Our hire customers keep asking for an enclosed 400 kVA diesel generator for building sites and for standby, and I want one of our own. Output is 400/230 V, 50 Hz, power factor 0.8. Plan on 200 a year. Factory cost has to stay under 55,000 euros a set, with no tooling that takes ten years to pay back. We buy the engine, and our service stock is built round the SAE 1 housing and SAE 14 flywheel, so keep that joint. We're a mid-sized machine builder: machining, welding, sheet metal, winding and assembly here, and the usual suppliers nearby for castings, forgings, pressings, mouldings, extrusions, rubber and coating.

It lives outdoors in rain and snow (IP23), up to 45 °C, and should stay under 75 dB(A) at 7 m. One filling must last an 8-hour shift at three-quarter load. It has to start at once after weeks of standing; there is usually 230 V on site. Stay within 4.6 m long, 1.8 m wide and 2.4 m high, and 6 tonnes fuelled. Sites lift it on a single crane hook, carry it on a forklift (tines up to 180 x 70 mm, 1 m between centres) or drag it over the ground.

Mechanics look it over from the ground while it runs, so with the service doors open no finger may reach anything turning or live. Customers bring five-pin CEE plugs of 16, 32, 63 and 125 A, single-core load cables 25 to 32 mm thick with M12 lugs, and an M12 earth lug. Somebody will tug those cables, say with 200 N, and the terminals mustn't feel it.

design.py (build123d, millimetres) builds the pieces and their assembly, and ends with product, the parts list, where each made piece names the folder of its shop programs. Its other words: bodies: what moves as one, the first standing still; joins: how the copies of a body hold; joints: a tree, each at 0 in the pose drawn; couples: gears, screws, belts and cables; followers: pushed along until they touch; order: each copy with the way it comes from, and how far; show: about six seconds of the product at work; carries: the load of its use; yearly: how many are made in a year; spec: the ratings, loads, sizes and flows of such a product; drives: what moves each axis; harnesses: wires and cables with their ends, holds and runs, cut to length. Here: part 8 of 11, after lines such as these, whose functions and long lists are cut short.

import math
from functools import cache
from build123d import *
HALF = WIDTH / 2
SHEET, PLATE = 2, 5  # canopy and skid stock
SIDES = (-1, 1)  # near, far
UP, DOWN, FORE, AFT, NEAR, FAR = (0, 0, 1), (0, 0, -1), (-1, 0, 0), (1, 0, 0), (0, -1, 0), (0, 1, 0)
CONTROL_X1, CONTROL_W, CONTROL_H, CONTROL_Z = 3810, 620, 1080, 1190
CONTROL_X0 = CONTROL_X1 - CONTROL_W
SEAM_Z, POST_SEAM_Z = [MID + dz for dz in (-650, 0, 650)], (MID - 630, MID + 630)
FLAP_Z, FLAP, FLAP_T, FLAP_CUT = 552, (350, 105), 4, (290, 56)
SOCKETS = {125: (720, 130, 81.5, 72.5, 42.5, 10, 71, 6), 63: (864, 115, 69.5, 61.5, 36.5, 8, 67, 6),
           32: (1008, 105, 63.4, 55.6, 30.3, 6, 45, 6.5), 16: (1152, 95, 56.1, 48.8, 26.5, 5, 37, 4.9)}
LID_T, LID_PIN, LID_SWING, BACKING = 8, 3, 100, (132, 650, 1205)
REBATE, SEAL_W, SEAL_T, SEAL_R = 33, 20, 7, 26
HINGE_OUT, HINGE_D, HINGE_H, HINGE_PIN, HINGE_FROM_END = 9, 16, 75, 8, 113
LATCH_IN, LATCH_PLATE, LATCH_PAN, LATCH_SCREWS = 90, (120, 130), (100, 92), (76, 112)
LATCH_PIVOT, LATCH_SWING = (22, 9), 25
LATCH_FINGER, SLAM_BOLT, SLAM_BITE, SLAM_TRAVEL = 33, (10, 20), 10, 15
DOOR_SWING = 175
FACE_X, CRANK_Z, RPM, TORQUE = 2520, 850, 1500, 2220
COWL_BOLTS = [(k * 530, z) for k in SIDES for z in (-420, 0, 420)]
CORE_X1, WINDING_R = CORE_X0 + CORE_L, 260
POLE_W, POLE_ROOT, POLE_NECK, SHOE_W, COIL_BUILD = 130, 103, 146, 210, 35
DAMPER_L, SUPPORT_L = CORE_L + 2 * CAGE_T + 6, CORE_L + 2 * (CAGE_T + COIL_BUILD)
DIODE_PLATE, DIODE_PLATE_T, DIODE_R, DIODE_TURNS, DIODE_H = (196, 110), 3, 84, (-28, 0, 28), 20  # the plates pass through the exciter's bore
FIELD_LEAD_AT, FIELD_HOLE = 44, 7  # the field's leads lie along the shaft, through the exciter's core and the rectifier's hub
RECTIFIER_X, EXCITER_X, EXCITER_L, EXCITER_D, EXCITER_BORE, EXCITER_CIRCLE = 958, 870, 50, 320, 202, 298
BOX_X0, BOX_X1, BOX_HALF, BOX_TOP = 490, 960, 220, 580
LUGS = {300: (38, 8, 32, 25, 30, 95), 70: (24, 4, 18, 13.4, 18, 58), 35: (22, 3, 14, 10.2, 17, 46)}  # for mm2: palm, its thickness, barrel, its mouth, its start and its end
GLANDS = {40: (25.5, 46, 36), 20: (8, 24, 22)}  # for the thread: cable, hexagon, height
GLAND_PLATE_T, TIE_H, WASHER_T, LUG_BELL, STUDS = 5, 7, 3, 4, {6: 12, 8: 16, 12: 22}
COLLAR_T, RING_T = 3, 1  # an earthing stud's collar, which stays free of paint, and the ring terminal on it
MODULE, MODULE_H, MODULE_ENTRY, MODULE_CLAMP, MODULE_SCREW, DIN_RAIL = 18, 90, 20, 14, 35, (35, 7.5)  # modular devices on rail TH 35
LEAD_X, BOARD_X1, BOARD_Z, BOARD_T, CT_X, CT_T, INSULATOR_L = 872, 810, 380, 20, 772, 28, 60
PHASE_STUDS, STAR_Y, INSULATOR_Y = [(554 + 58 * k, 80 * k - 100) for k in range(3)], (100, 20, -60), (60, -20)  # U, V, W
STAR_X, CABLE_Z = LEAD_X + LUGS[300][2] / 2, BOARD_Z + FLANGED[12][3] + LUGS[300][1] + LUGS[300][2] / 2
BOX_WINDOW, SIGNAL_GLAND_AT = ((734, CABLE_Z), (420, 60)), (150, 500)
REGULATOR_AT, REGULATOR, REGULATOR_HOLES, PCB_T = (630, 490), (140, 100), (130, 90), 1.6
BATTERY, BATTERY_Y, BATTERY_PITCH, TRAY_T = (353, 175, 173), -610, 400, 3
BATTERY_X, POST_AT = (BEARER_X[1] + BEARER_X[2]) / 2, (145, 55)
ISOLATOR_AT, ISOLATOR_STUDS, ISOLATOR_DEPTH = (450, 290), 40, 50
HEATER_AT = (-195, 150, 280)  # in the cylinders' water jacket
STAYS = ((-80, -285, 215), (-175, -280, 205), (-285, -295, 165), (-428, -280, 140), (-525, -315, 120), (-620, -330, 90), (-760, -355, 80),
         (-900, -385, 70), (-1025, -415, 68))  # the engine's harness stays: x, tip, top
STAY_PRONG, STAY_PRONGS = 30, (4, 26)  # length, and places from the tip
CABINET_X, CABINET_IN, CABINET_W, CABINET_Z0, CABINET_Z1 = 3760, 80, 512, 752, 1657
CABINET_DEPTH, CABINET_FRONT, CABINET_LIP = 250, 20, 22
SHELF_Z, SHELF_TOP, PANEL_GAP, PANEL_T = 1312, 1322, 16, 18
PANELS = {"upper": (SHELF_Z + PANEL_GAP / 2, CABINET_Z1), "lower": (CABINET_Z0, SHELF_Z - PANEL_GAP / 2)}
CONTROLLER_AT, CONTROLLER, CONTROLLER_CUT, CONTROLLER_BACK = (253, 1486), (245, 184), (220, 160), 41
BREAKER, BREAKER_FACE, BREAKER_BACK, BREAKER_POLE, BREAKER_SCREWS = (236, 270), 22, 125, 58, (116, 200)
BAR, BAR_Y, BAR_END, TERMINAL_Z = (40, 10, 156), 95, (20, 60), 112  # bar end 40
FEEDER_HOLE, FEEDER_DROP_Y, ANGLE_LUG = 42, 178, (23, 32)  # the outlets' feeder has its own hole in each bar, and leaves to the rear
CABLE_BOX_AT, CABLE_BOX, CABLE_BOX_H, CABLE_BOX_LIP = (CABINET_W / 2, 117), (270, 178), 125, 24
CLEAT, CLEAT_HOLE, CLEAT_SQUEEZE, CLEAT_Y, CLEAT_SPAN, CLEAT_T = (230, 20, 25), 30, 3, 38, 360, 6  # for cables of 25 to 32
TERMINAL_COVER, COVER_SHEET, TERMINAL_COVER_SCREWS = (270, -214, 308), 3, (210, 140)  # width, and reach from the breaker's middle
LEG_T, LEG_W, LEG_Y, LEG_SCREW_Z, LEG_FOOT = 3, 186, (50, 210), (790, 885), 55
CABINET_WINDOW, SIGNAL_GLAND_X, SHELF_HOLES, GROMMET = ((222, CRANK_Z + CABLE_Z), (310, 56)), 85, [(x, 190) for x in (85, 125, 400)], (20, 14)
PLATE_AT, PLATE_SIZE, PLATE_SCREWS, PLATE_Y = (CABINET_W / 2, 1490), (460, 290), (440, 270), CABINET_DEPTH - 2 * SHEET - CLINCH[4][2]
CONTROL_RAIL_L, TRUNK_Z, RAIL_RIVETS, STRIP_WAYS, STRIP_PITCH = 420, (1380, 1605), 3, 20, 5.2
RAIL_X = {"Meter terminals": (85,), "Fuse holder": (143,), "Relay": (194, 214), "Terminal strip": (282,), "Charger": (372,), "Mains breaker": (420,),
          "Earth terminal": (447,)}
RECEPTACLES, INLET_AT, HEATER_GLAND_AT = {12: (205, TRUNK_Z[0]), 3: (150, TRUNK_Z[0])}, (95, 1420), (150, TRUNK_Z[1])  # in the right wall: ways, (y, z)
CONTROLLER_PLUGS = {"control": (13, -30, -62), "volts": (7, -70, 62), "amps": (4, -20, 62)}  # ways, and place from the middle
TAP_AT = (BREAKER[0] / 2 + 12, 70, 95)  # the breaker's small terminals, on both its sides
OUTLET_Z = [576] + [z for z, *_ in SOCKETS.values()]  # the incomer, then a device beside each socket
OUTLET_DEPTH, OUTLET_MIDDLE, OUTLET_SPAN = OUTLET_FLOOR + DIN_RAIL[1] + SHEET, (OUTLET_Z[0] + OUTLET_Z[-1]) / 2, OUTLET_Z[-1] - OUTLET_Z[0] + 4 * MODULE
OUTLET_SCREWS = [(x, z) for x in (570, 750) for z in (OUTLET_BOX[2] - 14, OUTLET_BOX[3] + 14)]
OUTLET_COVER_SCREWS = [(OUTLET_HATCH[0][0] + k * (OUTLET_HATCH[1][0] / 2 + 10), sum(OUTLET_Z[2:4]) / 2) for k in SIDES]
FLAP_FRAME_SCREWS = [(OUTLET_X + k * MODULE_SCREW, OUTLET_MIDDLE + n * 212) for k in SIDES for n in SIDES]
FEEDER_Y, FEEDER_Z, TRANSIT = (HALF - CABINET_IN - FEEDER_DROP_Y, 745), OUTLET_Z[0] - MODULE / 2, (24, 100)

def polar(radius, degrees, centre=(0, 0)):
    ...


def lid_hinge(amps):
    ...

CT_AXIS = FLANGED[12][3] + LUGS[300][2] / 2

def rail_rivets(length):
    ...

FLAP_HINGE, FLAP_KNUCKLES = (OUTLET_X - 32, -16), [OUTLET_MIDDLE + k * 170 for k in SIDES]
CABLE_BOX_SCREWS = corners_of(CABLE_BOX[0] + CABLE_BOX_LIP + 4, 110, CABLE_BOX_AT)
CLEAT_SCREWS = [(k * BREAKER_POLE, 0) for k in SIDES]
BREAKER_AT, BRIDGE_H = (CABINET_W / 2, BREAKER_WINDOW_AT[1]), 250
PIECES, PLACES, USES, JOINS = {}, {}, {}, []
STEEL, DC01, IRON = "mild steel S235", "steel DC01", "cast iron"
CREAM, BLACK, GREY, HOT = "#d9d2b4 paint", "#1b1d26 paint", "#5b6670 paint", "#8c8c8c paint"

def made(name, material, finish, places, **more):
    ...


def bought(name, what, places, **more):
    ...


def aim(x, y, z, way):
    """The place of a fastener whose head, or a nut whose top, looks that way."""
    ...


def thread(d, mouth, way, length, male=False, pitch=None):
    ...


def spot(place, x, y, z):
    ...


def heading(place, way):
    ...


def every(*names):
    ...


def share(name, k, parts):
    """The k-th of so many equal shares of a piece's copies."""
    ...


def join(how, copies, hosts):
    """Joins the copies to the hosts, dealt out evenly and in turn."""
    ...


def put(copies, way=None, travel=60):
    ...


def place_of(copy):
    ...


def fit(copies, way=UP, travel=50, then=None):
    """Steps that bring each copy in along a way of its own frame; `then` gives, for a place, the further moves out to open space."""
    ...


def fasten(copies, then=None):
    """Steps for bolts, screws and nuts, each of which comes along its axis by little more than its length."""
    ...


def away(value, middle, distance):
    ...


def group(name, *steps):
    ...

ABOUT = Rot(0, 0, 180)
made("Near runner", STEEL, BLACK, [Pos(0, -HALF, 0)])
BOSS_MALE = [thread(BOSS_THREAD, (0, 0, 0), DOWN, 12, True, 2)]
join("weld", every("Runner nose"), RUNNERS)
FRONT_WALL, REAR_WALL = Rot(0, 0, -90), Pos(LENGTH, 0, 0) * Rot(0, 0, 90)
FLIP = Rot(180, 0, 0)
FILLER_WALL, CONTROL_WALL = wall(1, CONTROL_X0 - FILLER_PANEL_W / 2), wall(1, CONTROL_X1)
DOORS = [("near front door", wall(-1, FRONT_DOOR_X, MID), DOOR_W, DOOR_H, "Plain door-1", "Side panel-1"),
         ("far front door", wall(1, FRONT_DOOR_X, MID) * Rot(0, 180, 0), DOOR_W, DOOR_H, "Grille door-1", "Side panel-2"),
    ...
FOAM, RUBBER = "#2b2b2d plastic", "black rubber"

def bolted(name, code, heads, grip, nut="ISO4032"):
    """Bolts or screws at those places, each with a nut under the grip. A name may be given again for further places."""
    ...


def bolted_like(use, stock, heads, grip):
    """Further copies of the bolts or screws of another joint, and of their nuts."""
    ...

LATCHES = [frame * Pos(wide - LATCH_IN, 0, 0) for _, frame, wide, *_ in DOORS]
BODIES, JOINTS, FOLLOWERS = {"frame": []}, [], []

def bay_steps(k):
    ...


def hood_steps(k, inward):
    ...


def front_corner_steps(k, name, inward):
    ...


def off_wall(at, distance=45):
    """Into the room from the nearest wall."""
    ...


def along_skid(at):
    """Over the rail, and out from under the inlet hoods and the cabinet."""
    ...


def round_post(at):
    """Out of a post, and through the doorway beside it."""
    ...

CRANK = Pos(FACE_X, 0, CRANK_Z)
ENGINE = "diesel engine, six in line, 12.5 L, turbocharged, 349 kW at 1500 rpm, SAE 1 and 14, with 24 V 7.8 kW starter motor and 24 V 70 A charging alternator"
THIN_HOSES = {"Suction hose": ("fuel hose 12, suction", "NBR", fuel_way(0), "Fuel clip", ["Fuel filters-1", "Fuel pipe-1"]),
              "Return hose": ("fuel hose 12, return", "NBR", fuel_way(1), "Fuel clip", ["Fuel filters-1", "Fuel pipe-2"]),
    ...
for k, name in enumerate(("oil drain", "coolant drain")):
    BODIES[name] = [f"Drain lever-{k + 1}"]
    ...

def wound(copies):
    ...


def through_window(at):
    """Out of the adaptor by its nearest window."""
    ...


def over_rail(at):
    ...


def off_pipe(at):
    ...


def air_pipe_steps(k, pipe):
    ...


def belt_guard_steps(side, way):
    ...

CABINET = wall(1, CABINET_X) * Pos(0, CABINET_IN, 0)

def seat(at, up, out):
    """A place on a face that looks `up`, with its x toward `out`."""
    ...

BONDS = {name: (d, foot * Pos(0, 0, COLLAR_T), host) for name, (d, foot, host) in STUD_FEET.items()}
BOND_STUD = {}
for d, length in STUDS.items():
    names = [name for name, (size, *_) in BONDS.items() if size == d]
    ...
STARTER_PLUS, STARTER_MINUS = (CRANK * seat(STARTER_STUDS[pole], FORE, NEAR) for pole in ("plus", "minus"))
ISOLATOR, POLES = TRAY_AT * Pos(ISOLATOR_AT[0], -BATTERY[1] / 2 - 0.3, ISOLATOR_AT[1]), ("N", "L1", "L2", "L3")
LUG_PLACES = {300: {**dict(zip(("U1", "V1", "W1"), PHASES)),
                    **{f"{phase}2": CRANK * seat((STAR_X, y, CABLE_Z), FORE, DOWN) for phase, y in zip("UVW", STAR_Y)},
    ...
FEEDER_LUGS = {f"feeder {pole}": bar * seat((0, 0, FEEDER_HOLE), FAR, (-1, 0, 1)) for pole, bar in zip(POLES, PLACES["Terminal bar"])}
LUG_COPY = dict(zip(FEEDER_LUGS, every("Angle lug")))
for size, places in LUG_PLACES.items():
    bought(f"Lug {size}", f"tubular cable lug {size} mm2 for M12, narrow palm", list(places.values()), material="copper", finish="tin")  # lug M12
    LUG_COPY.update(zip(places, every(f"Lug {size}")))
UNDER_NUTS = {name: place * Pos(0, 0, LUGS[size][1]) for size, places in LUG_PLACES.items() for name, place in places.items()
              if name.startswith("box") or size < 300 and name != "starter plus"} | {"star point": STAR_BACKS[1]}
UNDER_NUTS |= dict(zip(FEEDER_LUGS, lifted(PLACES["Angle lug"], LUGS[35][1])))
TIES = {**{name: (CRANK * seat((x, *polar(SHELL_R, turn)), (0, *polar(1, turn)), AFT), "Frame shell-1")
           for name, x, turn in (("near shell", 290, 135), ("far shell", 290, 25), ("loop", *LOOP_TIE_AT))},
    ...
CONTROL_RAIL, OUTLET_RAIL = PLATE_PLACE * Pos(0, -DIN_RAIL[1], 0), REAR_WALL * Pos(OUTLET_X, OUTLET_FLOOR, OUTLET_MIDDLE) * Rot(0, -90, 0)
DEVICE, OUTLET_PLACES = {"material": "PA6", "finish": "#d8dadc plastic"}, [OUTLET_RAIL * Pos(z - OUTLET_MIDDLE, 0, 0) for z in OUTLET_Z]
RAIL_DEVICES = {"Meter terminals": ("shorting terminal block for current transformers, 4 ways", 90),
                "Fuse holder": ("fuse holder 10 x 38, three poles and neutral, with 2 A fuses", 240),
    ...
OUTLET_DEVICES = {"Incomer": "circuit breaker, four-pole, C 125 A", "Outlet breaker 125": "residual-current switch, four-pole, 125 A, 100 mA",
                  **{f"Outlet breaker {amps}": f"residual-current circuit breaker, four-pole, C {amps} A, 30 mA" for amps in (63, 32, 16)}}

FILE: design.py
UNDER_FLOOR, CLEAT_AT = PLACES["Cabinet floor"][0] * Pos(0, 0, -SHEET), CONTROL_WALL * Pos(CONTROL_W / 2, CLEAT_Y, FLAP_Z)
made("Cable box", "PC V0", "black plastic", [UNDER_FLOOR])
made("Floor membrane", "rubber EPDM", RUBBER, [UNDER_FLOOR * Pos(0, 0, -CABLE_BOX_H)])
made("Cleat bracket", STEEL, CREAM, [CLEAT_AT])
made("Cable cleat", "acetal (POM)", "black plastic", [CLEAT_AT * FLIP, CLEAT_AT])
bought("Cleat screw", "ISO4762 M8x60", [CLEAT_AT * Pos(x, y, CLEAT[2]) for x, y in CLEAT_SCREWS])
join("weld", ["Cleat bracket-1"], ["Control sill-1"])
made("Outlet box", DC01, BLACK, [REAR_WALL])
made("Outlet cover", DC01, BLACK, [REAR_WALL * Pos(0, OUTLET_DEPTH, 0)])
for name, place in (("Control rail", CONTROL_RAIL), ("Outlet rail", OUTLET_RAIL)):
    bought(name, f"hat rail TH 35 x 7.5, cut for the {name.split()[0].lower()}s", [place], material=STEEL, finish="zinc steel")  # DIN rail
bought("Rail rivet", "RIVET 4x3",
       [rail_at * aim(x, DIN_RAIL[1] - 1, 0, NEAR) for rail_at, length in ((CONTROL_RAIL, CONTROL_RAIL_L), (OUTLET_RAIL, OUTLET_SPAN + 50))
        for x in rail_rivets(length)])
for name, (what, grams) in RAIL_DEVICES.items():
    bought(name, what, [CONTROL_RAIL * Pos(x - PLATE_AT[0], 0, 0) for x in RAIL_X[name]], grams=grams, **DEVICE)
for (name, what), place in zip(OUTLET_DEVICES.items(), OUTLET_PLACES):
    bought(name, what, [place], grams=450, **DEVICE)
PLACES["Earth terminal"] += [place * Pos(-2.5 * MODULE, 0, 0) for place in OUTLET_PLACES]
PIECES["Earth terminal"]["finish"] = "#9bb52c plastic"
bought("Comb", "pin busbar, four poles, 35 mm2, 125 A, cut to length", [OUTLET_RAIL], grams=1100, **DEVICE)
bolted("Outlet box", "ISO7380 M5x10", [REAR_WALL * aim(x, 0, z, NEAR) for x, z in OUTLET_SCREWS]
       + [REAR_WALL * aim(x, OUTLET_DEPTH + SHEET, z, FAR) for x, z in OUTLET_COVER_SCREWS], 2 * SHEET, "CLINCH")
bought("Flap frame", "window with a clear lid for 36 modules, IP54", [REAR_WALL], material="PC", finish="#c9c9c9 plastic")
bought("Flap lid", PIECES["Flap frame"]["bought"], [REAR_WALL], material="PC", finish="clear")
bolted_like("Flap frame", "Outlet box", [REAR_WALL * aim(x, -4, z, NEAR) for x, z in FLAP_FRAME_SCREWS], 4 + SHEET)
bolted_like("Cable box", "Outlet box", [UNDER_FLOOR * aim(x, y, -COVER_SHEET, DOWN) for x, y in CABLE_BOX_SCREWS], COVER_SHEET + SHEET)
bought("Transit", "grommet plate for five cores", [seat((CABINET_X + LEG_T, FEEDER_Y[0], FEEDER_Z), UP, NEAR),
                                                   REAR_WALL * Pos(FEEDER_Y[1], OUTLET_DEPTH, FEEDER_Z)], material="rubber EPDM", finish=RUBBER)
bought("Grommet", "grommet 14 for a hole of 20", [CABINET * Pos(x, y, SHELF_TOP) for x, y in SHELF_HOLES], material="rubber EPDM", finish=RUBBER)
WALL_SOCKETS = {"Engine receptacle": ("snap-in receptacle DT, 12 ways", RECEPTACLES[12]),
                "Stop receptacle": ("snap-in receptacle DT, 3 ways", RECEPTACLES[3]),
                "Mains inlet": ("snap-in appliance inlet C20, 250 V 16 A", INLET_AT)}
for name, (what, at) in WALL_SOCKETS.items():
    bought(name, what, [CABINET * seat((CABINET_W, *at), AFT, FAR)], material="PA6", finish="black plastic")
join("snap", every(*RAIL_DEVICES)[:-len(OUTLET_Z)], ["Control rail-1"])
join("snap", every(*OUTLET_DEVICES) + every("Earth terminal")[1:], ["Outlet rail-1"])
join("press", every("Outlet box nut"), ["Outlet box-1"])
join("press", every("Flap frame nut", "Cable box nut"), every("Far rear corner", "Cabinet floor"))
join("snap", every(*WALL_SOCKETS), ["Cabinet shell-1"])
join("snap", every("Grommet"), ["Cabinet shelf-1"])
join("glue", every("Transit", "Floor membrane"), every("Feeder leg", "Outlet box", "Cable box"))
LIDS = {"breaker flap": ("Flap frame-1", "Flap lid-1", (*FLAP_HINGE, OUTLET_MIDDLE), DOWN),
        **{f"socket lid {amps}": (f"Socket {amps}-1", f"Socket cap {amps}-1", (0, *lid_hinge(amps)), FORE) for amps in SOCKETS}}
for name, (base, lid, at, axis) in LIDS.items():
    BODIES[name] = [lid]
    JOINTS += [{"name": name, "type": "hinge", "on": "frame", "moves": name, "at": spot(place_of(base), *at), "axis": heading(place_of(base), axis),
                "range": [0, LID_SWING], "holds_by": [base, lid]}]

# Batteries and engine
MASTER = "battery isolator switch 24 V, 300 A and 1500 A for 10 s, studs M12"
for name, k, ways in (("Plus clamp", 1, (AFT, AFT)), ("Minus clamp", -1, (FAR, FORE))):
    bought(name, f"battery post clamp, {name.split()[0].lower()}, for 70 mm2",
           [battery * seat((k * POST_AT[0], POST_AT[1], BATTERY[2]), UP, way) for battery, way in zip(PLACES["Battery"], ways)],
           material="brass CW617N", finish="tin")
    join("clamp", every(name), every("Battery"))
made("Isolator bracket", STEEL, BLACK, [ISOLATOR])
bought("Isolator body", MASTER, [ISOLATOR], finish="black plastic", grams=450,
       threads=[thread(22, (0, 0, 0), NEAR, 14, True, 1.5)] + [thread(12, (k * ISOLATOR_STUDS / 2, ISOLATOR_DEPTH, 0), FAR, 20, True) for k in SIDES])
bought("Isolator knob", MASTER, [ISOLATOR], finish="#c0281e plastic", grams=30)
PLACES["Device nut"] += [ISOLATOR * ABOUT]
bought("Fuse box", "stud-mounted fuse box 32 V, with fuses of 15 A for the engine module and 10 A for the controls", [STARTER_PLUS * ABOUT],
       finish="black plastic", grams=90)
bought("Jacket heater", "immersion heater 230 V 1500 W with thermostat and thermal cut-out, M24x2", [CRANK * aim(*HEATER_AT, FAR)],
       material="brass CW617N", finish="brass", grams=700, threads=BOSS_MALE)
join("weld", ["Isolator bracket-1"], ["Battery tray-1"])
BODIES["isolator"] = ["Isolator knob-1"]
JOINTS += [{"name": "isolator", "type": "hinge", "on": "frame", "moves": "isolator", "at": spot(ISOLATOR, 0, 0, 0), "axis": NEAR, "range": [0, 90],
            "holds_by": every("Isolator body", "Isolator knob")}]


# ---------------------------------------------------------------- Order of assembly
def small_parts(host):
    """The studs, tie mounts and press-in fasteners of the wiring that a piece carries."""
    return [copy for copy, other, _ in JOINS
            if other == host and copy.startswith(("Stud", "Tie mount", "Standoff", "Gland plate nut", "Board nut", "Outlet box nut"))]


def studded(host, way=None, travel=60):
    """Steps that give a piece its small parts on the bench, and put it."""
    name = host.lower().replace("-", " ") + " with its studs"
    return [group(name, put(host), *fit(small_parts(host), UP, 15)), put(f"@{name}", way, travel)]


def stud_nuts(*bonds):
    return [BOND_STUD[name].replace("Stud", "Stud nut") for name in bonds]


def connect(names, then=None, travel=30):
    """Lugs, each followed by its washer and nut if it is the last on its stud."""
    tops = [list(UNDER_NUTS).index(name) + 1 for name in names if name in UNDER_NUTS]
    return fit([LUG_COPY[name] for name in names if name in LUG_COPY] + [f"Lug {kind}-{k}" for kind in ("washer", "nut") for k in tops], UP,
               travel, then)


def toward(*moves):
    return lambda at: list(moves)


def out_of_box(at):
    return [(0, -away(at.Y, 0, 60), 0)] * (abs(at.Y) > 160) + [(0, 0, 300)]


BODIES["upper door"] += small_parts("Instrument door-1") + stud_nuts("instrument door")
BODIES["lower door"] += small_parts("Breaker door-1") + stud_nuts("breaker door")
SKID_STEPS = [
    put("Near runner-1"), put(every("Fork tunnel"), FAR, 100), put("Far runner-1", FAR, 100),
    *fit(every("Tie box"), NEAR, 80), put("Boss-1", NEAR), put("Boss-7", FAR), put("Front floor-1", UP), *studded("Rear floor-1", UP),
    group("near rail", put("Near rail-1"), put(share("Seat", 0, 2) + share("Lift gusset", 0, 2), FAR, 100)), put("@near rail", UP),
    group("far rail", put("Far rail-1"), put(share("Seat", 1, 2) + share("Lift gusset", 1, 2), NEAR, 100)), put("@far rail", UP),
    *fit(every("End plate", "Runner nose"), FORE, 160), put(every("Nose block"), UP), put("Drain elbow-1", FAR, 100),
    group("tank", put("Tank tub-1"), put(every("Tank baffle", "Tank end"), UP, 250), put("Boss-2", DOWN), put("Tank lid-1", UP),
          put(every("Tank neck") + every("Boss")[2:6], UP), *fit(every("Tank lug"), FAR), put("Drain plug-2", DOWN, 20)),
    put("@tank", UP, 400), *fasten(every("Tank bolt")), put(every("Fuel gauge", "Tank breather", "Fuel pipe"), UP, 240), put("Drain plug-1", NEAR),
    put("Earth stud-1", FAR, 80), put(every("Earth nut")[0], FAR, 80),
]
ENGINE_COPIES = [f"{name}-1" for name, piece in PIECES.items() if piece.get("bought") == ENGINE]
ALTERNATOR_STEPS = [
    group("rotor", group("poles", put("Rotor core-1"), put("Cage plate-1", FORE), put("Cage plate-2", AFT), put(every("Damper bar"), AFT, 500),
                         wound(every("Field coil")),
                         put(every("Coil support"), AFT, 550), put(share("Coil wedge", 0, 2), FORE, 220), put(share("Coil wedge", 1, 2), AFT, 220)),
          group("rectifier", put("Rectifier hub-1"), put(every("Diode plate"), AFT), put(every("Varistor"), AFT),
                *fasten(every("Bridge screw")), put(every("Forward diode", "Reverse diode"), FORE), *fasten(every("Diode nut"))),
          put("Shaft-1"), put(every("Key"), UP), put("@poles", AFT, 760),
          group("armature", put("Exciter rotor-1"), wound(["Armature winding-1"])), put("@armature", AFT, 220),
          put("@rectifier", AFT, 110), put("Rectifier circlip-1", AFT, 90),
          put(every("Bearing inner", "Bearing outer"), AFT), put("Bearing circlip-1", AFT),
          put("Blower-1", FORE, 220), put("Drive hub-1", FORE, 150)),
    group("shield", put("End shield-1"), put("Bearing O-ring-1", FORE, 80),
          group("exciter field", put("Exciter stator-1"), wound(every("Exciter coil"))), put("@exciter field", FORE),
          *fasten(every("Exciter screw"))),
    put("Stator core-1"), *fit(every("Frame bar")), put("Frame shell-1", FORE, 700), put("Frame ring-1", FORE), put("Frame ring-2", AFT),
    put("Cradle-1", DOWN, 200), *studded("Cradle-2", DOWN, 200), put("Sole plate-1", DOWN),
    put("Frame eye-1", UP), *fit(small_parts("Frame shell-1")), *studded("Box end-1", UP, 120), *studded("Box back-1", UP, 120),
    *studded("Box side-1", NEAR), *studded("Box outlet side-1", FAR),
    *[step for k, bracket in zip(SIDES, every("Board bracket"))
      for step in (group(f"board bracket {k}", put(bracket), *fasten(small_parts(bracket))),
                   {"put": [f"@board bracket {k}"], "path": [[0, -k * 60, 0], [0, 0, 300]]})],
    *fit(every("Box nut"), UP, 15, lambda at: [(0, -away(at.Y, 0, 80), 0), (0, 0, 100)]),
    wound(["Stator winding-1"]), put("Air baffle-1", FORE), put("@rotor", FORE, 900),
    put("@shield", AFT, 160), *fasten(share("Frame bolt", 1, 2)), put("Adaptor-1", FORE, 250),
    *fasten(share("Frame bolt", 0, 2)),
    *[put(disc, FORE) for disc in every("Coupling disc")[::-1]], put("Pressure plate-1", FORE), *fasten(every("Hub bolt")),
    put("Inlet screen-1", AFT), *fasten(every("Screen screw")[-4:]),
]
POWER_STEPS = [
    *[step for k, bearer in enumerate(every("Bearer")) for step in (
        group(f"bearer {k + 1}", put(bearer), *fasten([nut for nut, host, _ in JOINS if host == bearer])), put(f"@bearer {k + 1}", UP, 150))],
    *fasten(every("Bearer bolt")), put(every("Mount"), UP, 100), *fasten(every("Mount bolt")[4:]),
    group("power unit", group("alternator", *ALTERNATOR_STEPS), put(ENGINE_COPIES), wound(every("Fan belt", "Charging belt")),
          wound(["Heat jacket-1"]), {"put": every("Jacket strap"), "in_place": "opened"}, put("@alternator", AFT, 100),
          *fit(every("Housing bolt"), UP, 60, through_window), *fit(every("Disc bolt"), UP, 85, through_window),
          *fit(every("Outlet screen"), UP, 320), *fasten(every("Screen screw")[:-4]),
          *[step for k, foot in enumerate(every("Engine foot")) for step in (
              group(f"foot {k + 1}", put(foot), put(share("Foot gusset", k, 4), (NEAR, FAR)[k % 2], 150)),
              put(f"@foot {k + 1}", (NEAR, FAR)[k % 2]))],
          *belt_guard_steps("Far", FAR), *fit(share("Band bolt", 1, 2), UP, 150), put(["Drain valve-1", "Drain lever-1"], NEAR),
          *fasten(every("Foot bolt")), put("Cooling fan-1", FORE), *fasten(every("Fan bolt")), put("Cleaner arm-1", UP), *fasten(every("Arm bolt")),
          put("Intake hose-1", AFT), put(every("Intake clip"), AFT, 250), put("Air cleaner-1", AFT, 160), *fasten(every("Cleaner bolt"))),
    put("@power unit", UP, 500), *fasten(every("Holding bolt"), over_rail),

    *[step for k, hose in enumerate(every("Top hose", "Bottom hose")) for step in (
        group(f"coolant hose {k + 1}", put(hose), put(f"Coolant clip-{2 * k + 1}", AFT), put(f"Coolant clip-{2 * k + 2}", FORE)),
        put(f"@coolant hose {k + 1}", FORE, 50))],
    group("hot air", *air_pipe_steps(0, "Hot air pipe-1")), put("@hot air", FORE, 50), group("cold air", *air_pipe_steps(1, "Cold air pipe-1")),
    put("@cold air", FORE, 50),
    group("cooling pack", group("cowl", put("Fan cowl-1"), put("Fan ring-1", AFT), put("Guard rim-1", AFT)), put(every("Radiator", "Charge cooler")),
          put("@cowl", AFT, 100), *fasten(every("Pack bolt")[:len(COWL_BOLTS)])),
    put("@cooling pack", FORE, 300), *fit(every("Mount bolt")[:4], UP, 50, over_rail), *fit(every("Fan guard"), FAR, 520),
    *fasten(every("Guard bolt"), lambda at: [(0, round(away(at.Y, 0, HALF) - at.Y), 0)]),
    *belt_guard_steps("Near", NEAR), *fasten(share("Band bolt", 0, 2), lambda at: [(0, -600, 0)]),
    put("Bulkhead-1", FORE), *fasten(every("Pack bolt")[len(COWL_BOLTS):]),
    {"put": ["Drain valve-2", "Drain lever-2"], "path": [[20, 0, 0], [0, 450, 0]]}, {"put": every(*THIN_HOSES), "in_place": "threaded"},
    {"put": every("Fuel clip", "Drain clip", "P clip"), "in_place": "opened"}, *fasten(every("Clip screw")),
    group("batteries", put("Battery tray-1"), put(every("Battery stop", "Isolator bracket"), UP), put("Isolator body-1", FAR, 20),
          put("Device nut-6", NEAR), put("Isolator knob-1", NEAR),
          put(every("Battery"), UP, 100), put("Battery bar-1", UP), *fasten(every("Battery bolt", "Battery nut"))),
    put("@batteries", UP, 100), *fasten(every("Tray bolt")), put("Jacket heater-1", FAR, 120), *fit(["Fuse box-1"], UP, 30, toward((0, -300, 0))),
    *connect(["starter plus", "charge", "starter minus", "dynamo"], toward((0, -300, 0))),
    *connect(["isolator in", "isolator out", "frame", "skid for frame"]), put(every("Plus clamp", "Minus clamp"), UP),
    group("filler hose", put("Filler hose-1"), put("Filler clip-1", DOWN), put("Filler clip-2", FAR)), put("@filler hose", UP),
    group("silencer", put("Silencer shell-1"), put("Silencer baffle-1", NEAR, 450), put("Silencer baffle-2", FAR, 450),
          put(every("Silencer port", "Tail pipe"), UP, 250), put("Silencer end-1", NEAR), put("Silencer end-2", FAR), *fit(every("Silencer boss")),
          put("Exhaust flange-1", UP), put(every("Saddle"), DOWN, 120), put("Tail pipe stay-1", AFT), *fit(every("Silencer plug")),
          put(every("Rain cap collar", "Rain cap flap"), UP)),
    put("@silencer", UP, 400), *fasten(every("Saddle bolt"), lambda at: [(0, away(at.Y, 0, 130), 0), (0, 0, 300)]), *fasten(every("Saddle nut")),
    put(every("Exhaust gasket"), UP),
    group("exhaust pipe", put("Exhaust run-1"), put("Bellows-1", AFT), put("Exhaust elbow-1", AFT), put("Exhaust elbow-2", FORE),
          put("Down pipe-1", DOWN), put(every("Exhaust flange")[1:], DOWN), put("Down pipe stay-1", AFT)),
    put("@exhaust pipe", UP, 400), *fasten(every("Bellows bolt", "Flange bolt", "Flange nut"), off_pipe), *fasten(every("Stay bolt")),
    wound(every("Lagging", "Silencer jacket")), {"put": every("Lagging clip", "Silencer strap"), "in_place": "opened"},
    put(every("Long edge seal", "Short edge seal"), UP),
]


def out_of_cabinet(at):
    """Under the breaker's bridge and out at the front."""
    return [(-away(at.X, CABINET_X - CABINET_W / 2, 30), 0, round(LEG_SCREW_Z[0] + 20 - at.Z)), (0, 300, 0)]


CAM_FIRST = {"at": spot(CABINET, CABINET_W - CABINET_LIP, CABINET_FRONT + SHEET, 0), "axis": UP, "angle": 3}  # a door is hooked in behind the lip
CABINET_STEPS = [
    group("cabinet", put("Cabinet shell-1"), put("Breaker bridge-1", DOWN, 400), *studded("Cabinet floor-1", DOWN), put("Earth stud-2", DOWN),
          put(every("Cabinet shelf", "Cabinet top"), UP, 400), put(every("Pin hinge foot"), AFT),
          *fit(small_parts("Cabinet shell-1"), UP, 60, toward((0, 0, -10))), put("Cabinet gland plate-1", NEAR),
          *fasten(share("Gland plate screw", 1, 2)),
          *fit(share("Large gland", 1, 2) + every("Small gland")[1:] + share("Large gland nut", 1, 2) + every("Gland nut")[1:] + every("Grommet")),
          group("mounting plate", *studded("Mounting plate-1"), put("Control rail-1", FAR), put(share("Rail rivet", 0, 2), FAR, 20),
                *fit(every(*RAIL_DEVICES)[:-len(OUTLET_Z)], NEAR)),
          put("@mounting plate", FAR, 260), *fasten(share("Standoff screw", 1, 2)), put(every(*WALL_SOCKETS), FORE),
          put(every("Breaker case", "Breaker toggle"), FAR, 150), *fasten(every("Breaker screw")), *fasten(every("Breaker nut"), out_of_cabinet),
          put(every("Terminal bar"), DOWN, 200), *connect([f"breaker {pole}" for pole in POLES], travel=120),
          *fasten(every("Terminal washer", "Terminal screw", "Feeder bolt")),
          *connect(FEEDER_LUGS, toward((0, 0, -160)), 32),
          group("cable box", put("Cable box-1"), put("Floor membrane-1", DOWN)), put("@cable box", DOWN), *fit(every("Cable box screw"), UP, 150),
          *fasten(stud_nuts("cabinet", "cabinet wall", "breaker wall")), *fit(every("Earth nut")[1:]),
          group("stand", put("Feeder leg-1"), put("Leg brace-1", FORE), put("Cabinet leg-1", FORE, 100)), put("@stand", NEAR, 300),
          put("Transit-1", AFT), *fasten(every("Cabinet bolt")),
          *fasten(every("Cabinet nut"), out_of_cabinet),
          put("Terminal cover-1", FAR), *fasten(every("Terminal cover screw")),
          group("upper door", *studded("Instrument door-1"), *fasten(stud_nuts("instrument door")), put(share("Pin hinge top", 0, 2), AFT),
                put(every("Controller", "Display"), FAR), put(every("Controller clip"), NEAR),
                put(every("Buzzer", "Rocker switch"), FAR), put(every("Selector body", "Selector knob"), FAR),
                put(["Lock body-1", "Lock spindle-1"], FAR), put(every("Device nut")[:3], NEAR), put("Lock cam-1", NEAR), put("Cam screw-1", NEAR)),
          group("lower door", *studded("Breaker door-1"), *fasten(stud_nuts("breaker door")),
                put(share("Pin hinge top", 1, 2), AFT), put(["Lock body-2", "Lock spindle-2"], FAR),
                put("Device nut-4", NEAR),
                put("Lock cam-2", NEAR), put("Cam screw-2", NEAR)),
          *[{"put": [f"@{panel} door"], "turn": CAM_FIRST, "path": [[15, 0, 0], [0, 100, 0]]} for panel in PANELS], put(every("Hinge pin"), UP, 55)),
    put("@cabinet", UP, 1400), *fasten(every("Leg bolt"), lambda at: [(0, 0, 200), (0, 400, 0)]), *fasten(every("Leg nut")),
    *fasten(stud_nuts("skid for cabinet", "skid for outlets")), put("Box lid-1", UP), *fasten(every("Box screw")),
]
BOX_STEPS = [
    put("Box gland plate-1", FAR), *fasten(share("Gland plate screw", 0, 2)), *fit(share("Large gland", 0, 2) + ["Small gland-1"]),
    *fit(share("Large gland nut", 0, 2) + ["Gland nut-1"], UP, 10, out_of_box),
    group("terminal board", put("Terminal board-1"), *fasten(every("Phase bolt", "Phase nut")), put(every("Current transformer"), UP),
          *fasten(every("Transformer screw"))), put("@terminal board", UP, 260),
    *fasten(every("Board screw")), *connect(["neutral"], toward((0, 0, 300))),
    group("star point", put("Star bar-1"), put(every("Insulator"), AFT), *fasten(every("Bar screw")), *connect(["U2", "V2", "W2"]),
          *fasten(every("Star bolt")), *connect(["box N", "star point", "star"])),
    {"put": ["@star point"], "path": [[-15, 0, 0], [0, -15, 0], [0, 0, 300]]}, *fasten(every("Insulator screw")),
    *connect(["U1", "V1", "W1"], travel=220), *connect([f"box {pole}" for pole in POLES[1:]], travel=220),
    *fit(["Regulator-1"], UP, 10, out_of_box), *fasten(share("Standoff screw", 0, 2), out_of_box),
]
OUTLET_STEPS = [
    *fit(every("Flap frame nut"), UP, 70), *[put([f"Socket {amps}-1", f"Socket cap {amps}-1"], AFT, 80) for amps in SOCKETS],
    *fasten(every("Socket screw")),
    group("outlet box", *studded("Outlet box-1"), put("Transit-2", FORE), put("Outlet rail-1", AFT, 90), put(share("Rail rivet", 1, 2), AFT, 90),
          group("breaker row", put("Comb-1"), put(every(*OUTLET_DEVICES), FAR)), put("@breaker row", AFT, 90),
          put(every("Earth terminal")[1:], AFT, 90)),
    put("@outlet box", FORE, 90), *fasten(every("Outlet box screw")[:len(OUTLET_SCREWS)]),
]
STOP_STEPS = [put(every("Stop body", "Stop button"), FAR, 100), put("Device nut-5", NEAR)]
OUT_OF_CORNER = toward((-20, 0, 0), (0, -60, 0), (0, 0, 1700))
# The outlet box is closed when its feeder has been clamped
FLAP_STEPS = [*fit(["Outlet cover-1"], FAR, 30, OUT_OF_CORNER), *fasten(every("Outlet box screw")[len(OUTLET_SCREWS):], OUT_OF_CORNER),
              put(every("Flap frame", "Flap lid"), AFT), *fasten(every("Flap frame screw"))]

POST_SEAMS = len(PLACES["Jamb"]) * len(POST_SEAM_Z)
WALL_STEPS = [
    group("lifting frame", put("Lifting beam-1"), put("Lifting eye-1", UP), *fit(every("Post"), NEAR, 80), put(every("Post foot"), DOWN),
          put("Gutter-1", UP, 120)),
    put("@lifting frame", UP, 1700), *fit(every("Post bolt"), UP, 500, lambda at: off_wall(at, 70)),
    group("near front bay", *bay_steps(0), put("Side lining-1", FAR, 80)), put("@near front bay", NEAR, 100),
    group("far front bay", *bay_steps(1), put("Side lining-2", NEAR, 80)), put("@far front bay", FAR, 100),
    group("near rear bay", *bay_steps(2), *hood_steps(0, FAR), put("End lining-3", FORE, 40)), put("@near rear bay", NEAR, 350),
    group("far rear bay", *bay_steps(3), put(every("Control sill", "Control header"), AFT), put("Control rebate-1", AFT),
          put("Far rear corner-1", AFT), put("Socket backing-1", FORE), put("Cleat bracket-1", NEAR),
          *[put(half, NEAR) for half in every("Cable cleat")], *fit(every("Cleat screw"), UP, 61, toward((0, -60, 0))),
          *fasten(share("Leaf nut", 4, len(DOORS))), *fit(small_parts("Control rebate-1")), *fasten(stud_nuts("doorway")), *OUTLET_STEPS),
    put("@far rear bay", FAR, 350),
    group("near front corner", *front_corner_steps(0, "Near front corner", FAR)), put("@near front corner", NEAR, 400),
    group("far front corner", *front_corner_steps(1, "Far front corner", NEAR)), put("@far front corner", FAR, 400),
    put(every("End sill", "End header"), FORE, 100),
    group("rear wall", put("Rear panel-1"), *hood_steps(1, FORE)), put("@rear wall", AFT, 300),
    *fasten(every("Base bolt"), along_skid), *fit(every("Base nut"), UP, 10, along_skid), *fasten(every("End bolt")[:-4] + every("Bonding bolt")),
    *fasten(every("End bolt")[-4:], lambda at: off_wall(at, 110)),
    *fit(every("Seam bolt")[:POST_SEAMS], UP, 45, off_wall), *fasten(every("Seam nut")[:POST_SEAMS], round_post),
    *fasten(every("Seam bolt")[POST_SEAMS:] + every("Seam nut")[POST_SEAMS:] + every("End nut", "Bonding nut"), off_wall),
    put(every("Data plate", "Cable flap", "Stop shroud"), FAR), put(every("Filler pocket", "Filler cap"), FAR, 140),
    put(every("Plate rivet"), FAR, 10),
    *fasten(every("Fitting screw", "Shroud screw")), *fasten(every("Shroud nut"), toward((0, -100, 0), (0, 0, 700))),
    *fasten(every("Fitting nut"), lambda at: off_wall(at, 350 if CONTROL_X0 < at.X < CONTROL_X1 else 45)),
]
DOOR_STEPS = fit(every("Door seal", "Short door seal", "Control door seal"), NEAR)
DOOR_EXTRAS = [[], ["Door baffle-1"], ["Door baffle-2"], [],
               every("Door stiffener", "Window gasket", "Window pane") + small_parts("Control door-1") + stud_nuts("control door")]
for k, (name, frame, wide, high, leaf, stile) in enumerate(DOORS):
    latch, pan, paddle, foam = name.replace("door", "latch"), f"Latch pan-{k + 1}", f"Latch paddle-{k + 1}", leaf.replace("-", " lining-")
    leaves, straps, screws, nuts, latch_screws, latch_nuts = (share(n, k, len(DOORS))
                                                              for n in ("Hinge leaf", "Hinge strap", "Strap screw", "Strap nut", "Latch screw",
                                                                        "Latch nut"))
    slide, bolt, outward, inward = name.replace("door", "bolt"), f"Latch bolt-{k + 1}", heading(frame, NEAR), heading(frame, FAR)
    BODIES[name], BODIES[latch], BODIES[slide] = [leaf, foam, pan, *DOOR_EXTRAS[k], *straps, *screws, *nuts, *latch_screws,
                                                  *latch_nuts], [paddle], [bolt]
    JOINTS += [{"name": name, "type": "hinge", "on": "frame", "moves": name, "at": spot(frame, 0, -HINGE_OUT, 0), "axis": heading(frame, DOWN),
                "range": [0, DOOR_SWING], "after": {latch: LATCH_SWING}, "holds_by": "hand"},
               {"name": latch, "type": "hinge", "on": name, "moves": latch, "at": spot(LATCHES[k], *LATCH_PIVOT, 0), "axis": heading(frame, UP),
                "range": [0, LATCH_SWING], "holds_by": [pan, paddle]},
               {"name": slide, "type": "slide", "on": name, "moves": slide,
                "at": spot(LATCHES[k], LATCH_PIVOT[0], REBATE + SHEET + SLAM_BOLT[0] / 2, 0),
                "axis": heading(frame, FORE), "range": [0, SLAM_TRAVEL]}]
    FOLLOWERS += [{"joint": slide, "between": [bolt, paddle], "toward": -1}]
    hooked_in = {"at": spot(LATCHES[k], LATCH_PLATE[0] / 2, 0, 0), "axis": heading(frame, UP), "angle": 80}
    DOOR_STEPS += [group(name, put(leaf), *fasten(latch_nuts), *[put(extra, inward) for extra in DOOR_EXTRAS[k]], put(foam, inward),
                         *[put(pair, outward) for pair in zip(leaves, straps)], *fasten(screws + nuts)),
                   put(f"@{name}", outward, 120), *fasten(share("Leaf screw", k, len(DOORS))),
                   {**put([pan, paddle, bolt], outward), "turn": hooked_in}, *fasten(latch_screws)]


# ---------------------------------------------------------------- Wiring
# 400/230 V, 577 A, from the stator: "Stator leads" and "Main cables" to the 630 A breaker and its load bars; from the bars "Outlet feeder" to the
#   125 A incomer, and by its comb, a breaker each and "Socket tails" to the four sockets. "Neutral link" earths the star point.
#   The feeder and the voltage taps are about 1 m long at most and doubly insulated up to their breaker or fuse (IEC 60364-4-43, 434.2.1).
# 70 V, 2 A, from the auxiliary winding, fused on the regulator: "Regulator leads" to the exciter's field, 40 V 2.5 A; the exciter's armature feeds
#   the main field, 60 V 50 A, through "Rotor leads", the diodes and the two field leads.
# Measuring: 5 A from the current transformers, and 400 V from the breaker's taps through 2 A fuses, by "Metering" to the controller.
# 24 V, from two batteries in series through the isolator: "Battery cables" to the starter, 900 A for 10 s; "Charging cable" from the charging
#   alternator, 55 A; from the fuse box by "Engine harness" to the engine module, 15 A, and to the cabinet, 10 A. There "Controls" takes it through
#   the rocker switch to the controller, and through the emergency stop ("Stop cable") to the run and start relays. The stop button and the
#   controller both fire the breaker's shunt trip. The selector is the start input; speed, oil and coolant readings come over CAN.
# 230 V, 8 A, from the site by the mains inlet: "Mains" to a 10 A breaker, and "Heater cable" to the battery charger and the jacket heater.
# Earth: a bond each joins the alternator's frame, the cabinet and the three doors that carry or face live parts to the skid and its earth stud.
#   The doors lock by key and have no switches, since the set is inspected while it runs: fan, belts, manifold and terminals have their own guards.
HARNESSES, WORLD = [], Location()
CORES = dict(zip((*POLES, "PE"), ("blue", "brown", "black", "grey", "green-yellow")))
LUG_HOSTS = {**dict(zip(("U1", "V1", "W1", "box L1", "box L2", "box L3"), 2 * every("Phase bolt"))),
             **dict(zip(("U2", "V2", "W2"), every("Star bolt"))), "box N": "Star bolt-1", "star": "Star bolt-3",
             **{f"breaker {pole}": "Breaker case-1" for pole in POLES}, **{f"feeder {pole}": bar for pole, bar in zip(POLES, every("Terminal bar"))},
             **BOND_STUD,
             **dict.fromkeys(("starter plus", "starter minus", "charge"), "Starter-1"),
             **dict.fromkeys(("isolator in", "isolator out"), "Isolator body-1"), "dynamo": "Charging alternator-1"}
MAIN_CABLE, RATED_AMPS, LUG_AMPS = "300 mm2 silicone", 577, {300: 700, 70: 270, 35: 170}


def harness(name, after, ends, runs, wires=(), holds=None, cables=()):
    HARNESSES.append({"name": name, "after": after, "ends": ends, "holds": holds or {}, "runs": runs, "wires": list(wires), "cables": list(cables)})


def wire_end(on, by, at, out, row=None, frame=None, **more):
    """An end, given in its piece's own frame unless another is named."""
    frame = frame or place_of(on)
    return {"on": on, "by": by, "at": spot(frame, *at), "out": heading(frame, out), **({"row": heading(frame, row)} if row else {}), **more}


def lug_end(name):
    size = next(size for size, places in LUG_PLACES.items() if name in places)
    return wire_end(LUG_HOSTS[name], "ring M12", (LUGS[size][5] - LUG_BELL, 0, LUGS[size][2] / 2), AFT, UP, LUG_PLACES[size][name],
                    drawn=LUG_COPY[name],
                    mm2=size, amps=LUG_AMPS[size], fitted_in_place=size != 70)  # crimped after threading


def feeder_end(name):
    return wire_end(LUG_HOSTS[name], "ring M12", (ANGLE_LUG[0], 0, ANGLE_LUG[1] - LUG_BELL), UP, AFT, FEEDER_LUGS[name], drawn=LUG_COPY[name],
                    mm2=35, amps=LUG_AMPS[35], fitted_in_place=True)


def ring_end(bond):
    return wire_end(BOND_STUD[bond], f"ring M{BONDS[bond][0]}", (0, 0, 0), AFT, UP)


def terminals(copy, side, pitch, ways, first=1, last=None):
    """Terminals first to last of the row at a modular device's top (1) or bottom (-1)."""
    pins = {str(k): ((k - (ways + 1) / 2) * pitch, -MODULE_ENTRY, side * (MODULE_H / 2 - MODULE_CLAMP * (first == (last or ways))))
            for k in range(first, (last or ways) + 1)}
    middle = [sum(values) / len(pins) for values in zip(*pins.values())]
    return wire_end(copy, "ferrule", middle, (0, 0, side), AFT, pins={pin: spot(place_of(copy), *at) for pin, at in pins.items()})


def tied(bundle, *names):
    return {name: {"tie": every("Tie mount")[list(TIES).index(name)], "at": spot(TIES[name][0], 0, 0, TIE_H + bundle / 2),
                   "along": heading(TIES[name][0], AFT)} for name in names}


def stayed(bundle, prong, *numbers):
    """Ties on the outer (0) or inner (1) prong of the engine's stays."""
    return {f"stay {k}": {"tie": "Engine block-1", "at": spot(CRANK, x + STAY_PRONG - 10, tip + STAY_PRONGS[prong], top + bundle / 2), "along": AFT}
            for k, (x, tip, top) in enumerate(STAYS, 1) if k in numbers}


def glanded(copy):
    return {"by": copy, "at": spot(place_of(copy), 0, 0, 0.7 * GLANDS[40 if copy.startswith("Large") else 20][2]),
            "along": heading(place_of(copy), UP)}


def breakout(frame, at, along):
    return {"at": spot(frame, *at), "along": heading(frame, along)}


def run(frame, *way, **more):
    """Names of ends and holds, free lengths, and points of the frame."""
    return {"via": [spot(frame, *step) if isinstance(step, tuple) else step for step in way], **more}


def dressed(frame, *way, **more):
    """A run that is bent by hand along its points, which give its lengths."""
    return run(frame, *[item for step in way for item in ((step, 0) if isinstance(step, str) else (step,))][:-1], dressed=True, **more)


def link(name, after, first, second, way, wire, net="PE", amps=0):
    harness(name, after, {"a": first, "b": second}, [way], [[net, "a.1", "b.1", wire, amps]])


# Alternator
def on_winding(x, y, **more):
    return wire_end("Stator winding-1", "lead", (x, y, math.sqrt(WINDING_R ** 2 - y ** 2)), UP, **more)


COIL_MID, COIL_SIDE, FIELD_WIRE = (POLE_ROOT + POLE_NECK) / 2, POLE_W / 2 - 10, "6 mm2 silicone"


def rotor_leads():
    ends, runs, wires = {}, [], []
    for k, diode in enumerate(every("Forward diode", "Reverse diode")):
        turn = DIODE_TURNS[k % 3] + 180 * (k // 3)
        ends |= {f"phase {k}": wire_end("Armature winding-1", "lead", (EXCITER_X + EXCITER_L + 22, *polar(DIODE_R, turn)), AFT),
                 f"diode {k}": wire_end(diode, "solder", (0, 0, DIODE_H), UP)}
        runs += [dressed(CRANK, f"phase {k}", f"diode {k}")]
        wires += [["EXCITER " + "UVW"[k % 3], f"phase {k}.1", f"diode {k}.1", "4 mm2 silicone white", 29]]
    harness("Rotor leads", "@rectifier", ends, runs, wires)


def field_leads():
    """They are taped along the shaft; the exciter's core and the rectifier are pushed on over their ferrules."""
    for net, colour, plate, coil, k, root, inward in (("F+", "red", 1, 4, 1, (POLE_ROOT, -FIELD_LEAD_AT), NEAR),
                                                      ("F-", "black", 2, 1, -1, (-FIELD_LEAD_AT, POLE_ROOT), DOWN)):
        x, lane = CORE_X1 + 20, (k * FIELD_LEAD_AT, -k * FIELD_LEAD_AT)
        harness(f"Field lead {net}", "@poles",
                {"plate": wire_end(f"Diode plate-{plate}", "ferrule", (0, FIELD_LEAD_AT, -FIELD_LEAD_AT), FORE, after="Rectifier circlip-1"),
                 "coil": wire_end(f"Field coil-{coil}", "lead", (x, *root), inward, frame=CRANK)},
                [dressed(CRANK, "coil", (x, *lane), "band", "plate")], [[net, "plate.1", "coil.1", f"{FIELD_WIRE} {colour}", 50]],
                {"band": {"by": "tape", "on": "Shaft-1", **breakout(CRANK, (EXCITER_X - 26, *lane), AFT)}})  # resin-bonded glass tape
    ends, runs, wires = {}, [], []
    for k, place in enumerate(PLACES["Field coil"][:3], 1):  # the four coils are in series
        x = -SUPPORT_L / 2
        ends |= {f"finish {k}": wire_end(f"Field coil-{k}", "lead", (x, -COIL_SIDE, COIL_MID), FORE),
                 f"start {k + 1}": wire_end(f"Field coil-{k + 1}", "lead", (x, COIL_SIDE, COIL_MID), FORE)}
        runs += [dressed(place, f"finish {k}", (x - 20, -COIL_SIDE, COIL_MID), (x - 20, -COIL_MID, COIL_SIDE), f"start {k + 1}")]
        wires += [[f"LINK {k}", f"finish {k}.1", f"start {k + 1}.1", f"{FIELD_WIRE} red", 50]]
    harness("Coil links", "@poles", ends, runs, wires)


rotor_leads()
field_leads()


def stator_leads():
    ends, runs, wires = {}, [], []
    for phase, pole, (_, y), star_y in zip("UVW", POLES[1:], PHASE_STUDS, STAR_Y):
        ends |= {f"{phase} start": on_winding(LEAD_X, y), f"{phase}1": lug_end(f"{phase}1"), f"{phase} finish": on_winding(LEAD_X, star_y),
                 f"{phase}2": lug_end(f"{phase}2")}
        runs += [dressed(CRANK, f"{phase} start", (LEAD_X, y, BOARD_Z + CT_AXIS), f"{phase}1"), dressed(CRANK, f"{phase} finish", f"{phase}2")]
        wires += [[net, f"{phase} {tail}.1", f"{phase}{k}.1", f"{MAIN_CABLE} {CORES[net]}", RATED_AMPS]
                  for k, net, tail in ((1, pole, "start"), (2, "N", "finish"))]
    harness("Stator leads", LUG_COPY["W1"], ends, runs, wires)


stator_leads()

LANE_Y, LANE_Z = (BOX_HALF + HALF - CABINET_IN - CABINET_DEPTH) / 2, CRANK_Z + CABLE_Z
LOOP, LOOP_FLARE, LOOP_STAGGER = 250, 48, 20


def main_cables():
    """Nested loops let the engine rock on its mounts: the phases hang, and the neutral arches."""
    ends, holds, runs, wires = {}, tied(39, "loop"), [], []
    for k, pole in enumerate(POLES, 1):
        first, last, nest = f"box {pole}", f"breaker {pole}", len(POLES) - k
        flare, y, z = (LOOP_FLARE, LANE_Y, LANE_Z + LOOP) if pole == "N" else (0, LANE_Y + nest * LOOP_STAGGER, LANE_Z - LOOP - nest * BREAKER_POLE)
        ends |= {name: lug_end(name) for name in (first, last)}
        for name, copy in ((f"out {pole}", f"Large gland-{k}"), (f"in {pole}", f"Large gland-{k + len(POLES)}")):
            holds |= {name: glanded(copy), f"cuff {name}": breakout(place_of(copy), (0, 0, GLANDS[40][2] + 2), UP)}
        x0, (x1, y1, _) = ends[first]["at"][0], ends[last]["at"]
        knee = [(x0, *holds["loop"]["at"][1:]), "loop"] if pole == "L1" else [(x0 - flare, y, z)]
        runs += [dressed(WORLD, first, f"out {pole}", f"cuff out {pole}", cover="sleeve"),
                 dressed(WORLD, f"cuff in {pole}", f"in {pole}", (x1, y1, LANE_Z), last, cover="sleeve"),
                 dressed(WORLD, f"cuff out {pole}", (x0, LANE_Y + LOOP_FLARE, LANE_Z), *knee, (x1 + flare, y, z),
                         (x1, LANE_Y - LOOP_FLARE, LANE_Z), f"cuff in {pole}", cover="conduit 29")]
        wires += [[pole, f"{first}.1", f"{last}.1", f"{MAIN_CABLE} {CORES[pole]}", RATED_AMPS]]
    harness("Main cables", "@cabinet", ends, runs, wires, holds)


main_cables()

WALL_LANE = SHEET + TIE_H + 2 - BOX_HALF
link("Neutral link", "Insulator screw-1", lug_end("star"), lug_end("neutral"),
     dressed(CRANK, "a", (STAR_X + BAR[1] + LUGS[70][2] / 2, WALL_LANE + COLLAR_T, CABLE_Z), "b"), "70 mm2 flex green-yellow")
harness("Regulator leads", "Standoff screw-1",
        {"auxiliary winding": on_winding(850, -100, row=AFT, pitch=3), "taps": on_winding(872, -132, row=AFT, pitch=3),
         "exciter": wire_end("Exciter coil-2", "lead", (-EXCITER_L / 2 - 7, 0, 132), UP, FAR, pitch=3),
         **{ref: {"board": "Regulator-1", "ref": ref} for ref in ("J1", "J2", "J3")}},
        [dressed(CRANK, "auxiliary winding", (850, -100, 272), (850, -132, 272), (850, -132, REGULATOR_AT[1] - 35),
                 (810, WALL_LANE, REGULATOR_AT[1] - 35), "auxiliary", "J1"),
         dressed(CRANK, "taps", (872, -132, 440), (830, WALL_LANE, REGULATOR_AT[1] + 35), "sensing", "J3"),
         dressed(CRANK, "exciter", (EXCITER_X - 7, *polar(176, 120)), (EXCITER_X + 32, *polar(176, 120)), (935, -125, 216),
                 (935, -125, 320), (949, -125, 345), "box back",
                 (949, -125, REGULATOR_AT[1]), (949, WALL_LANE, REGULATOR_AT[1]), "field", "J2")],
        [["AUX1", "auxiliary winding.1", "J1.1", "1 mm2 silicone yellow", 2], ["AUX2", "auxiliary winding.2", "J1.2", "1 mm2 silicone yellow", 2],
         ["FIELD", "exciter.1", "J2.1", "1 mm2 silicone black", 2.5], ["BUS", "exciter.2", "J2.2", "1 mm2 silicone red", 2.5],
         ["L1>U", "taps.1", "J3.1", "1 mm2 silicone brown", 0.01], ["N>GND", "taps.2", "J3.3", "1 mm2 silicone blue", 0.01]],
        tied(4.5, "auxiliary", "field", "sensing", "box back"))

# Measuring
CT_MID, SIGNAL_Z, ENTRY_Y = CT_X + CT_T / 2, SIGNAL_GLAND_AT[1], PLATE_Y - DIN_RAIL[1] - MODULE_ENTRY
harness("Current transformers", "@cabinet",
        {**{f"T{k}": wire_end(f"Current transformer-{k}", "ferrule", (CT_T / 2, 0, 76), UP, AFT, pitch=8) for k in (1, 2, 3)},
         "block": terminals("Meter terminals-1", -1, 8, 4)},
        [dressed(CRANK, "T1", (CT_MID, PHASE_STUDS[0][1], SIGNAL_Z), "b2", "b3", (CT_MID, *SIGNAL_GLAND_AT), "box"),
         *[dressed(CRANK, f"T{k}", (CT_MID, PHASE_STUDS[k - 1][1], SIGNAL_Z), f"b{k}") for k in (2, 3)],
         run(WORLD, "box", 430, (3640, 230, 1290), "cabinet", cover="sleeve"),
         dressed(CABINET, "cabinet", (*SHELF_HOLES[0], LANE_Z), (*SHELF_HOLES[0], 1350), (SIGNAL_GLAND_X, ENTRY_Y, 1400), "block")],
        [*[[f"I{k}", f"T{k}.1", f"block.{k}", f"1.5 mm2 {CORES[POLES[k]]}", 5] for k in (1, 2, 3)],
         *[["I COMMON", a, b, "1.5 mm2 white", 5] for a, b in (("T1.2", "T2.2"), ("T2.2", "T3.2"), ("T3.2", "block.4"))]],
        {**{f"b{k}": breakout(CRANK, (CT_MID, PHASE_STUDS[k - 1][1] + 35, SIGNAL_Z), FAR) for k in (2, 3)}, "box": glanded("Small gland-1"),
         "cabinet": glanded("Small gland-2")})
TAP_Z = BREAKER_AT[1] + TAP_AT[2]
harness("Voltage taps", "@cable box",
        {"taps": wire_end("Breaker case-1", "ferrule", (-TAP_AT[0], *TAP_AT[1:]), FORE, FAR, pitch=10),
         "fuses": terminals("Fuse holder-1", -1, MODULE, 4)},
        [dressed(CABINET, "taps", (85, TAP_AT[1], TAP_Z), (85, TAP_AT[1], 1115), (*SHELF_HOLES[1], 1295), (*SHELF_HOLES[1], 1345),
                 (RAIL_X["Fuse holder"][0], ENTRY_Y, 1385), "fuses", cover="sleeve")],
        [[pole, f"taps.{k}", f"fuses.{k}", f"1.5 mm2 silicone {CORES[pole]}", 0.01] for k, pole in enumerate(POLES, 1)])


def controller_plug(name):
    ways, x, z = CONTROLLER_PLUGS[name]
    return wire_end("Controller-1", f"pluggable 5.08 {ways}", (x, CONTROLLER_BACK, z), FAR, AFT)


def behind_plug(name, y, z=None):
    _, x, up = CONTROLLER_PLUGS[name]
    return CONTROLLER_AT[0] + x, y, z or CONTROLLER_AT[1] + up


LOW, HIGH = TRUNK_Z
TRUNK_Y = PLATE_Y - TIE_H - 5
harness("Metering", "@upper door",
        {"fuses": terminals("Fuse holder-1", 1, MODULE, 4), "block": terminals("Meter terminals-1", 1, 8, 4), "volts": controller_plug("volts"),
         "amps": controller_plug("amps")},
        [dressed(CABINET, "fuses", (RAIL_X["Fuse holder"][0], ENTRY_Y, HIGH), (115, TRUNK_Y, HIGH), "plate 5"),
         dressed(CABINET, "block", (SIGNAL_GLAND_X, ENTRY_Y, HIGH - 35), (SIGNAL_GLAND_X + 5, TRUNK_Y, HIGH), "plate 5"),
         dressed(CABINET, "plate 5", (14, TRUNK_Y, HIGH), "wall 2"), run(CABINET, "wall 2", 280, (35, 50, HIGH - 25), "door 3", cover="spiral"),
         *[dressed(CABINET, "door 3", (145, 14, HIGH), behind_plug(name, y, HIGH), behind_plug(name, y), name)
           for name, y in (("volts", 100), ("amps", 85))]],
        [*[[f"{pole} FUSED", f"fuses.{k}", f"volts.{2 * k - 1}", f"1 mm2 flex {CORES[pole]}", 0.01] for k, pole in enumerate(POLES, 1)],
         *[[net, f"block.{k}", f"amps.{k}", f"1.5 mm2 flex {colour}", 5]
           for k, (net, colour) in enumerate((("I1", "brown"), ("I2", "black"), ("I3", "grey"), ("I COMMON", "white")), 1)]],
        tied(10, "plate 5", "wall 2", "door 3"))

# Controls. A relay's terminals are coil, coil, contact, contact; X1 leads to the engine, and X2 to the stop button
STRIP_WIRES = [("B+", "rocker.1", 1), ("STOP", "control.3", 0.2), ("STOP", "run.3", 0.5), ("STOP", "start.3", 0.5), ("TRIP", "control.8", 0.1),
               ("0V", "control.1", 1), ("0V", "buzzer.2", 0.1), ("0V", "selector.2", 0.1), ("0V", "run.2", 0.1), ("0V", "start.2", 0.1),
               ("0V", "trip.2", 0.1), ("0V", "charger.2", 5), ("0V", "X1.2", 5), ("TRIP", "X2.3", 0.1), ("TRIP", "trip.1", 0.1), ("STOP", "X2.2", 5),
               ("B+", "X2.1", 5), ("B+", "charger.1", 5), ("B+", "X1.1", 8)]  # by the terminal strip's ways
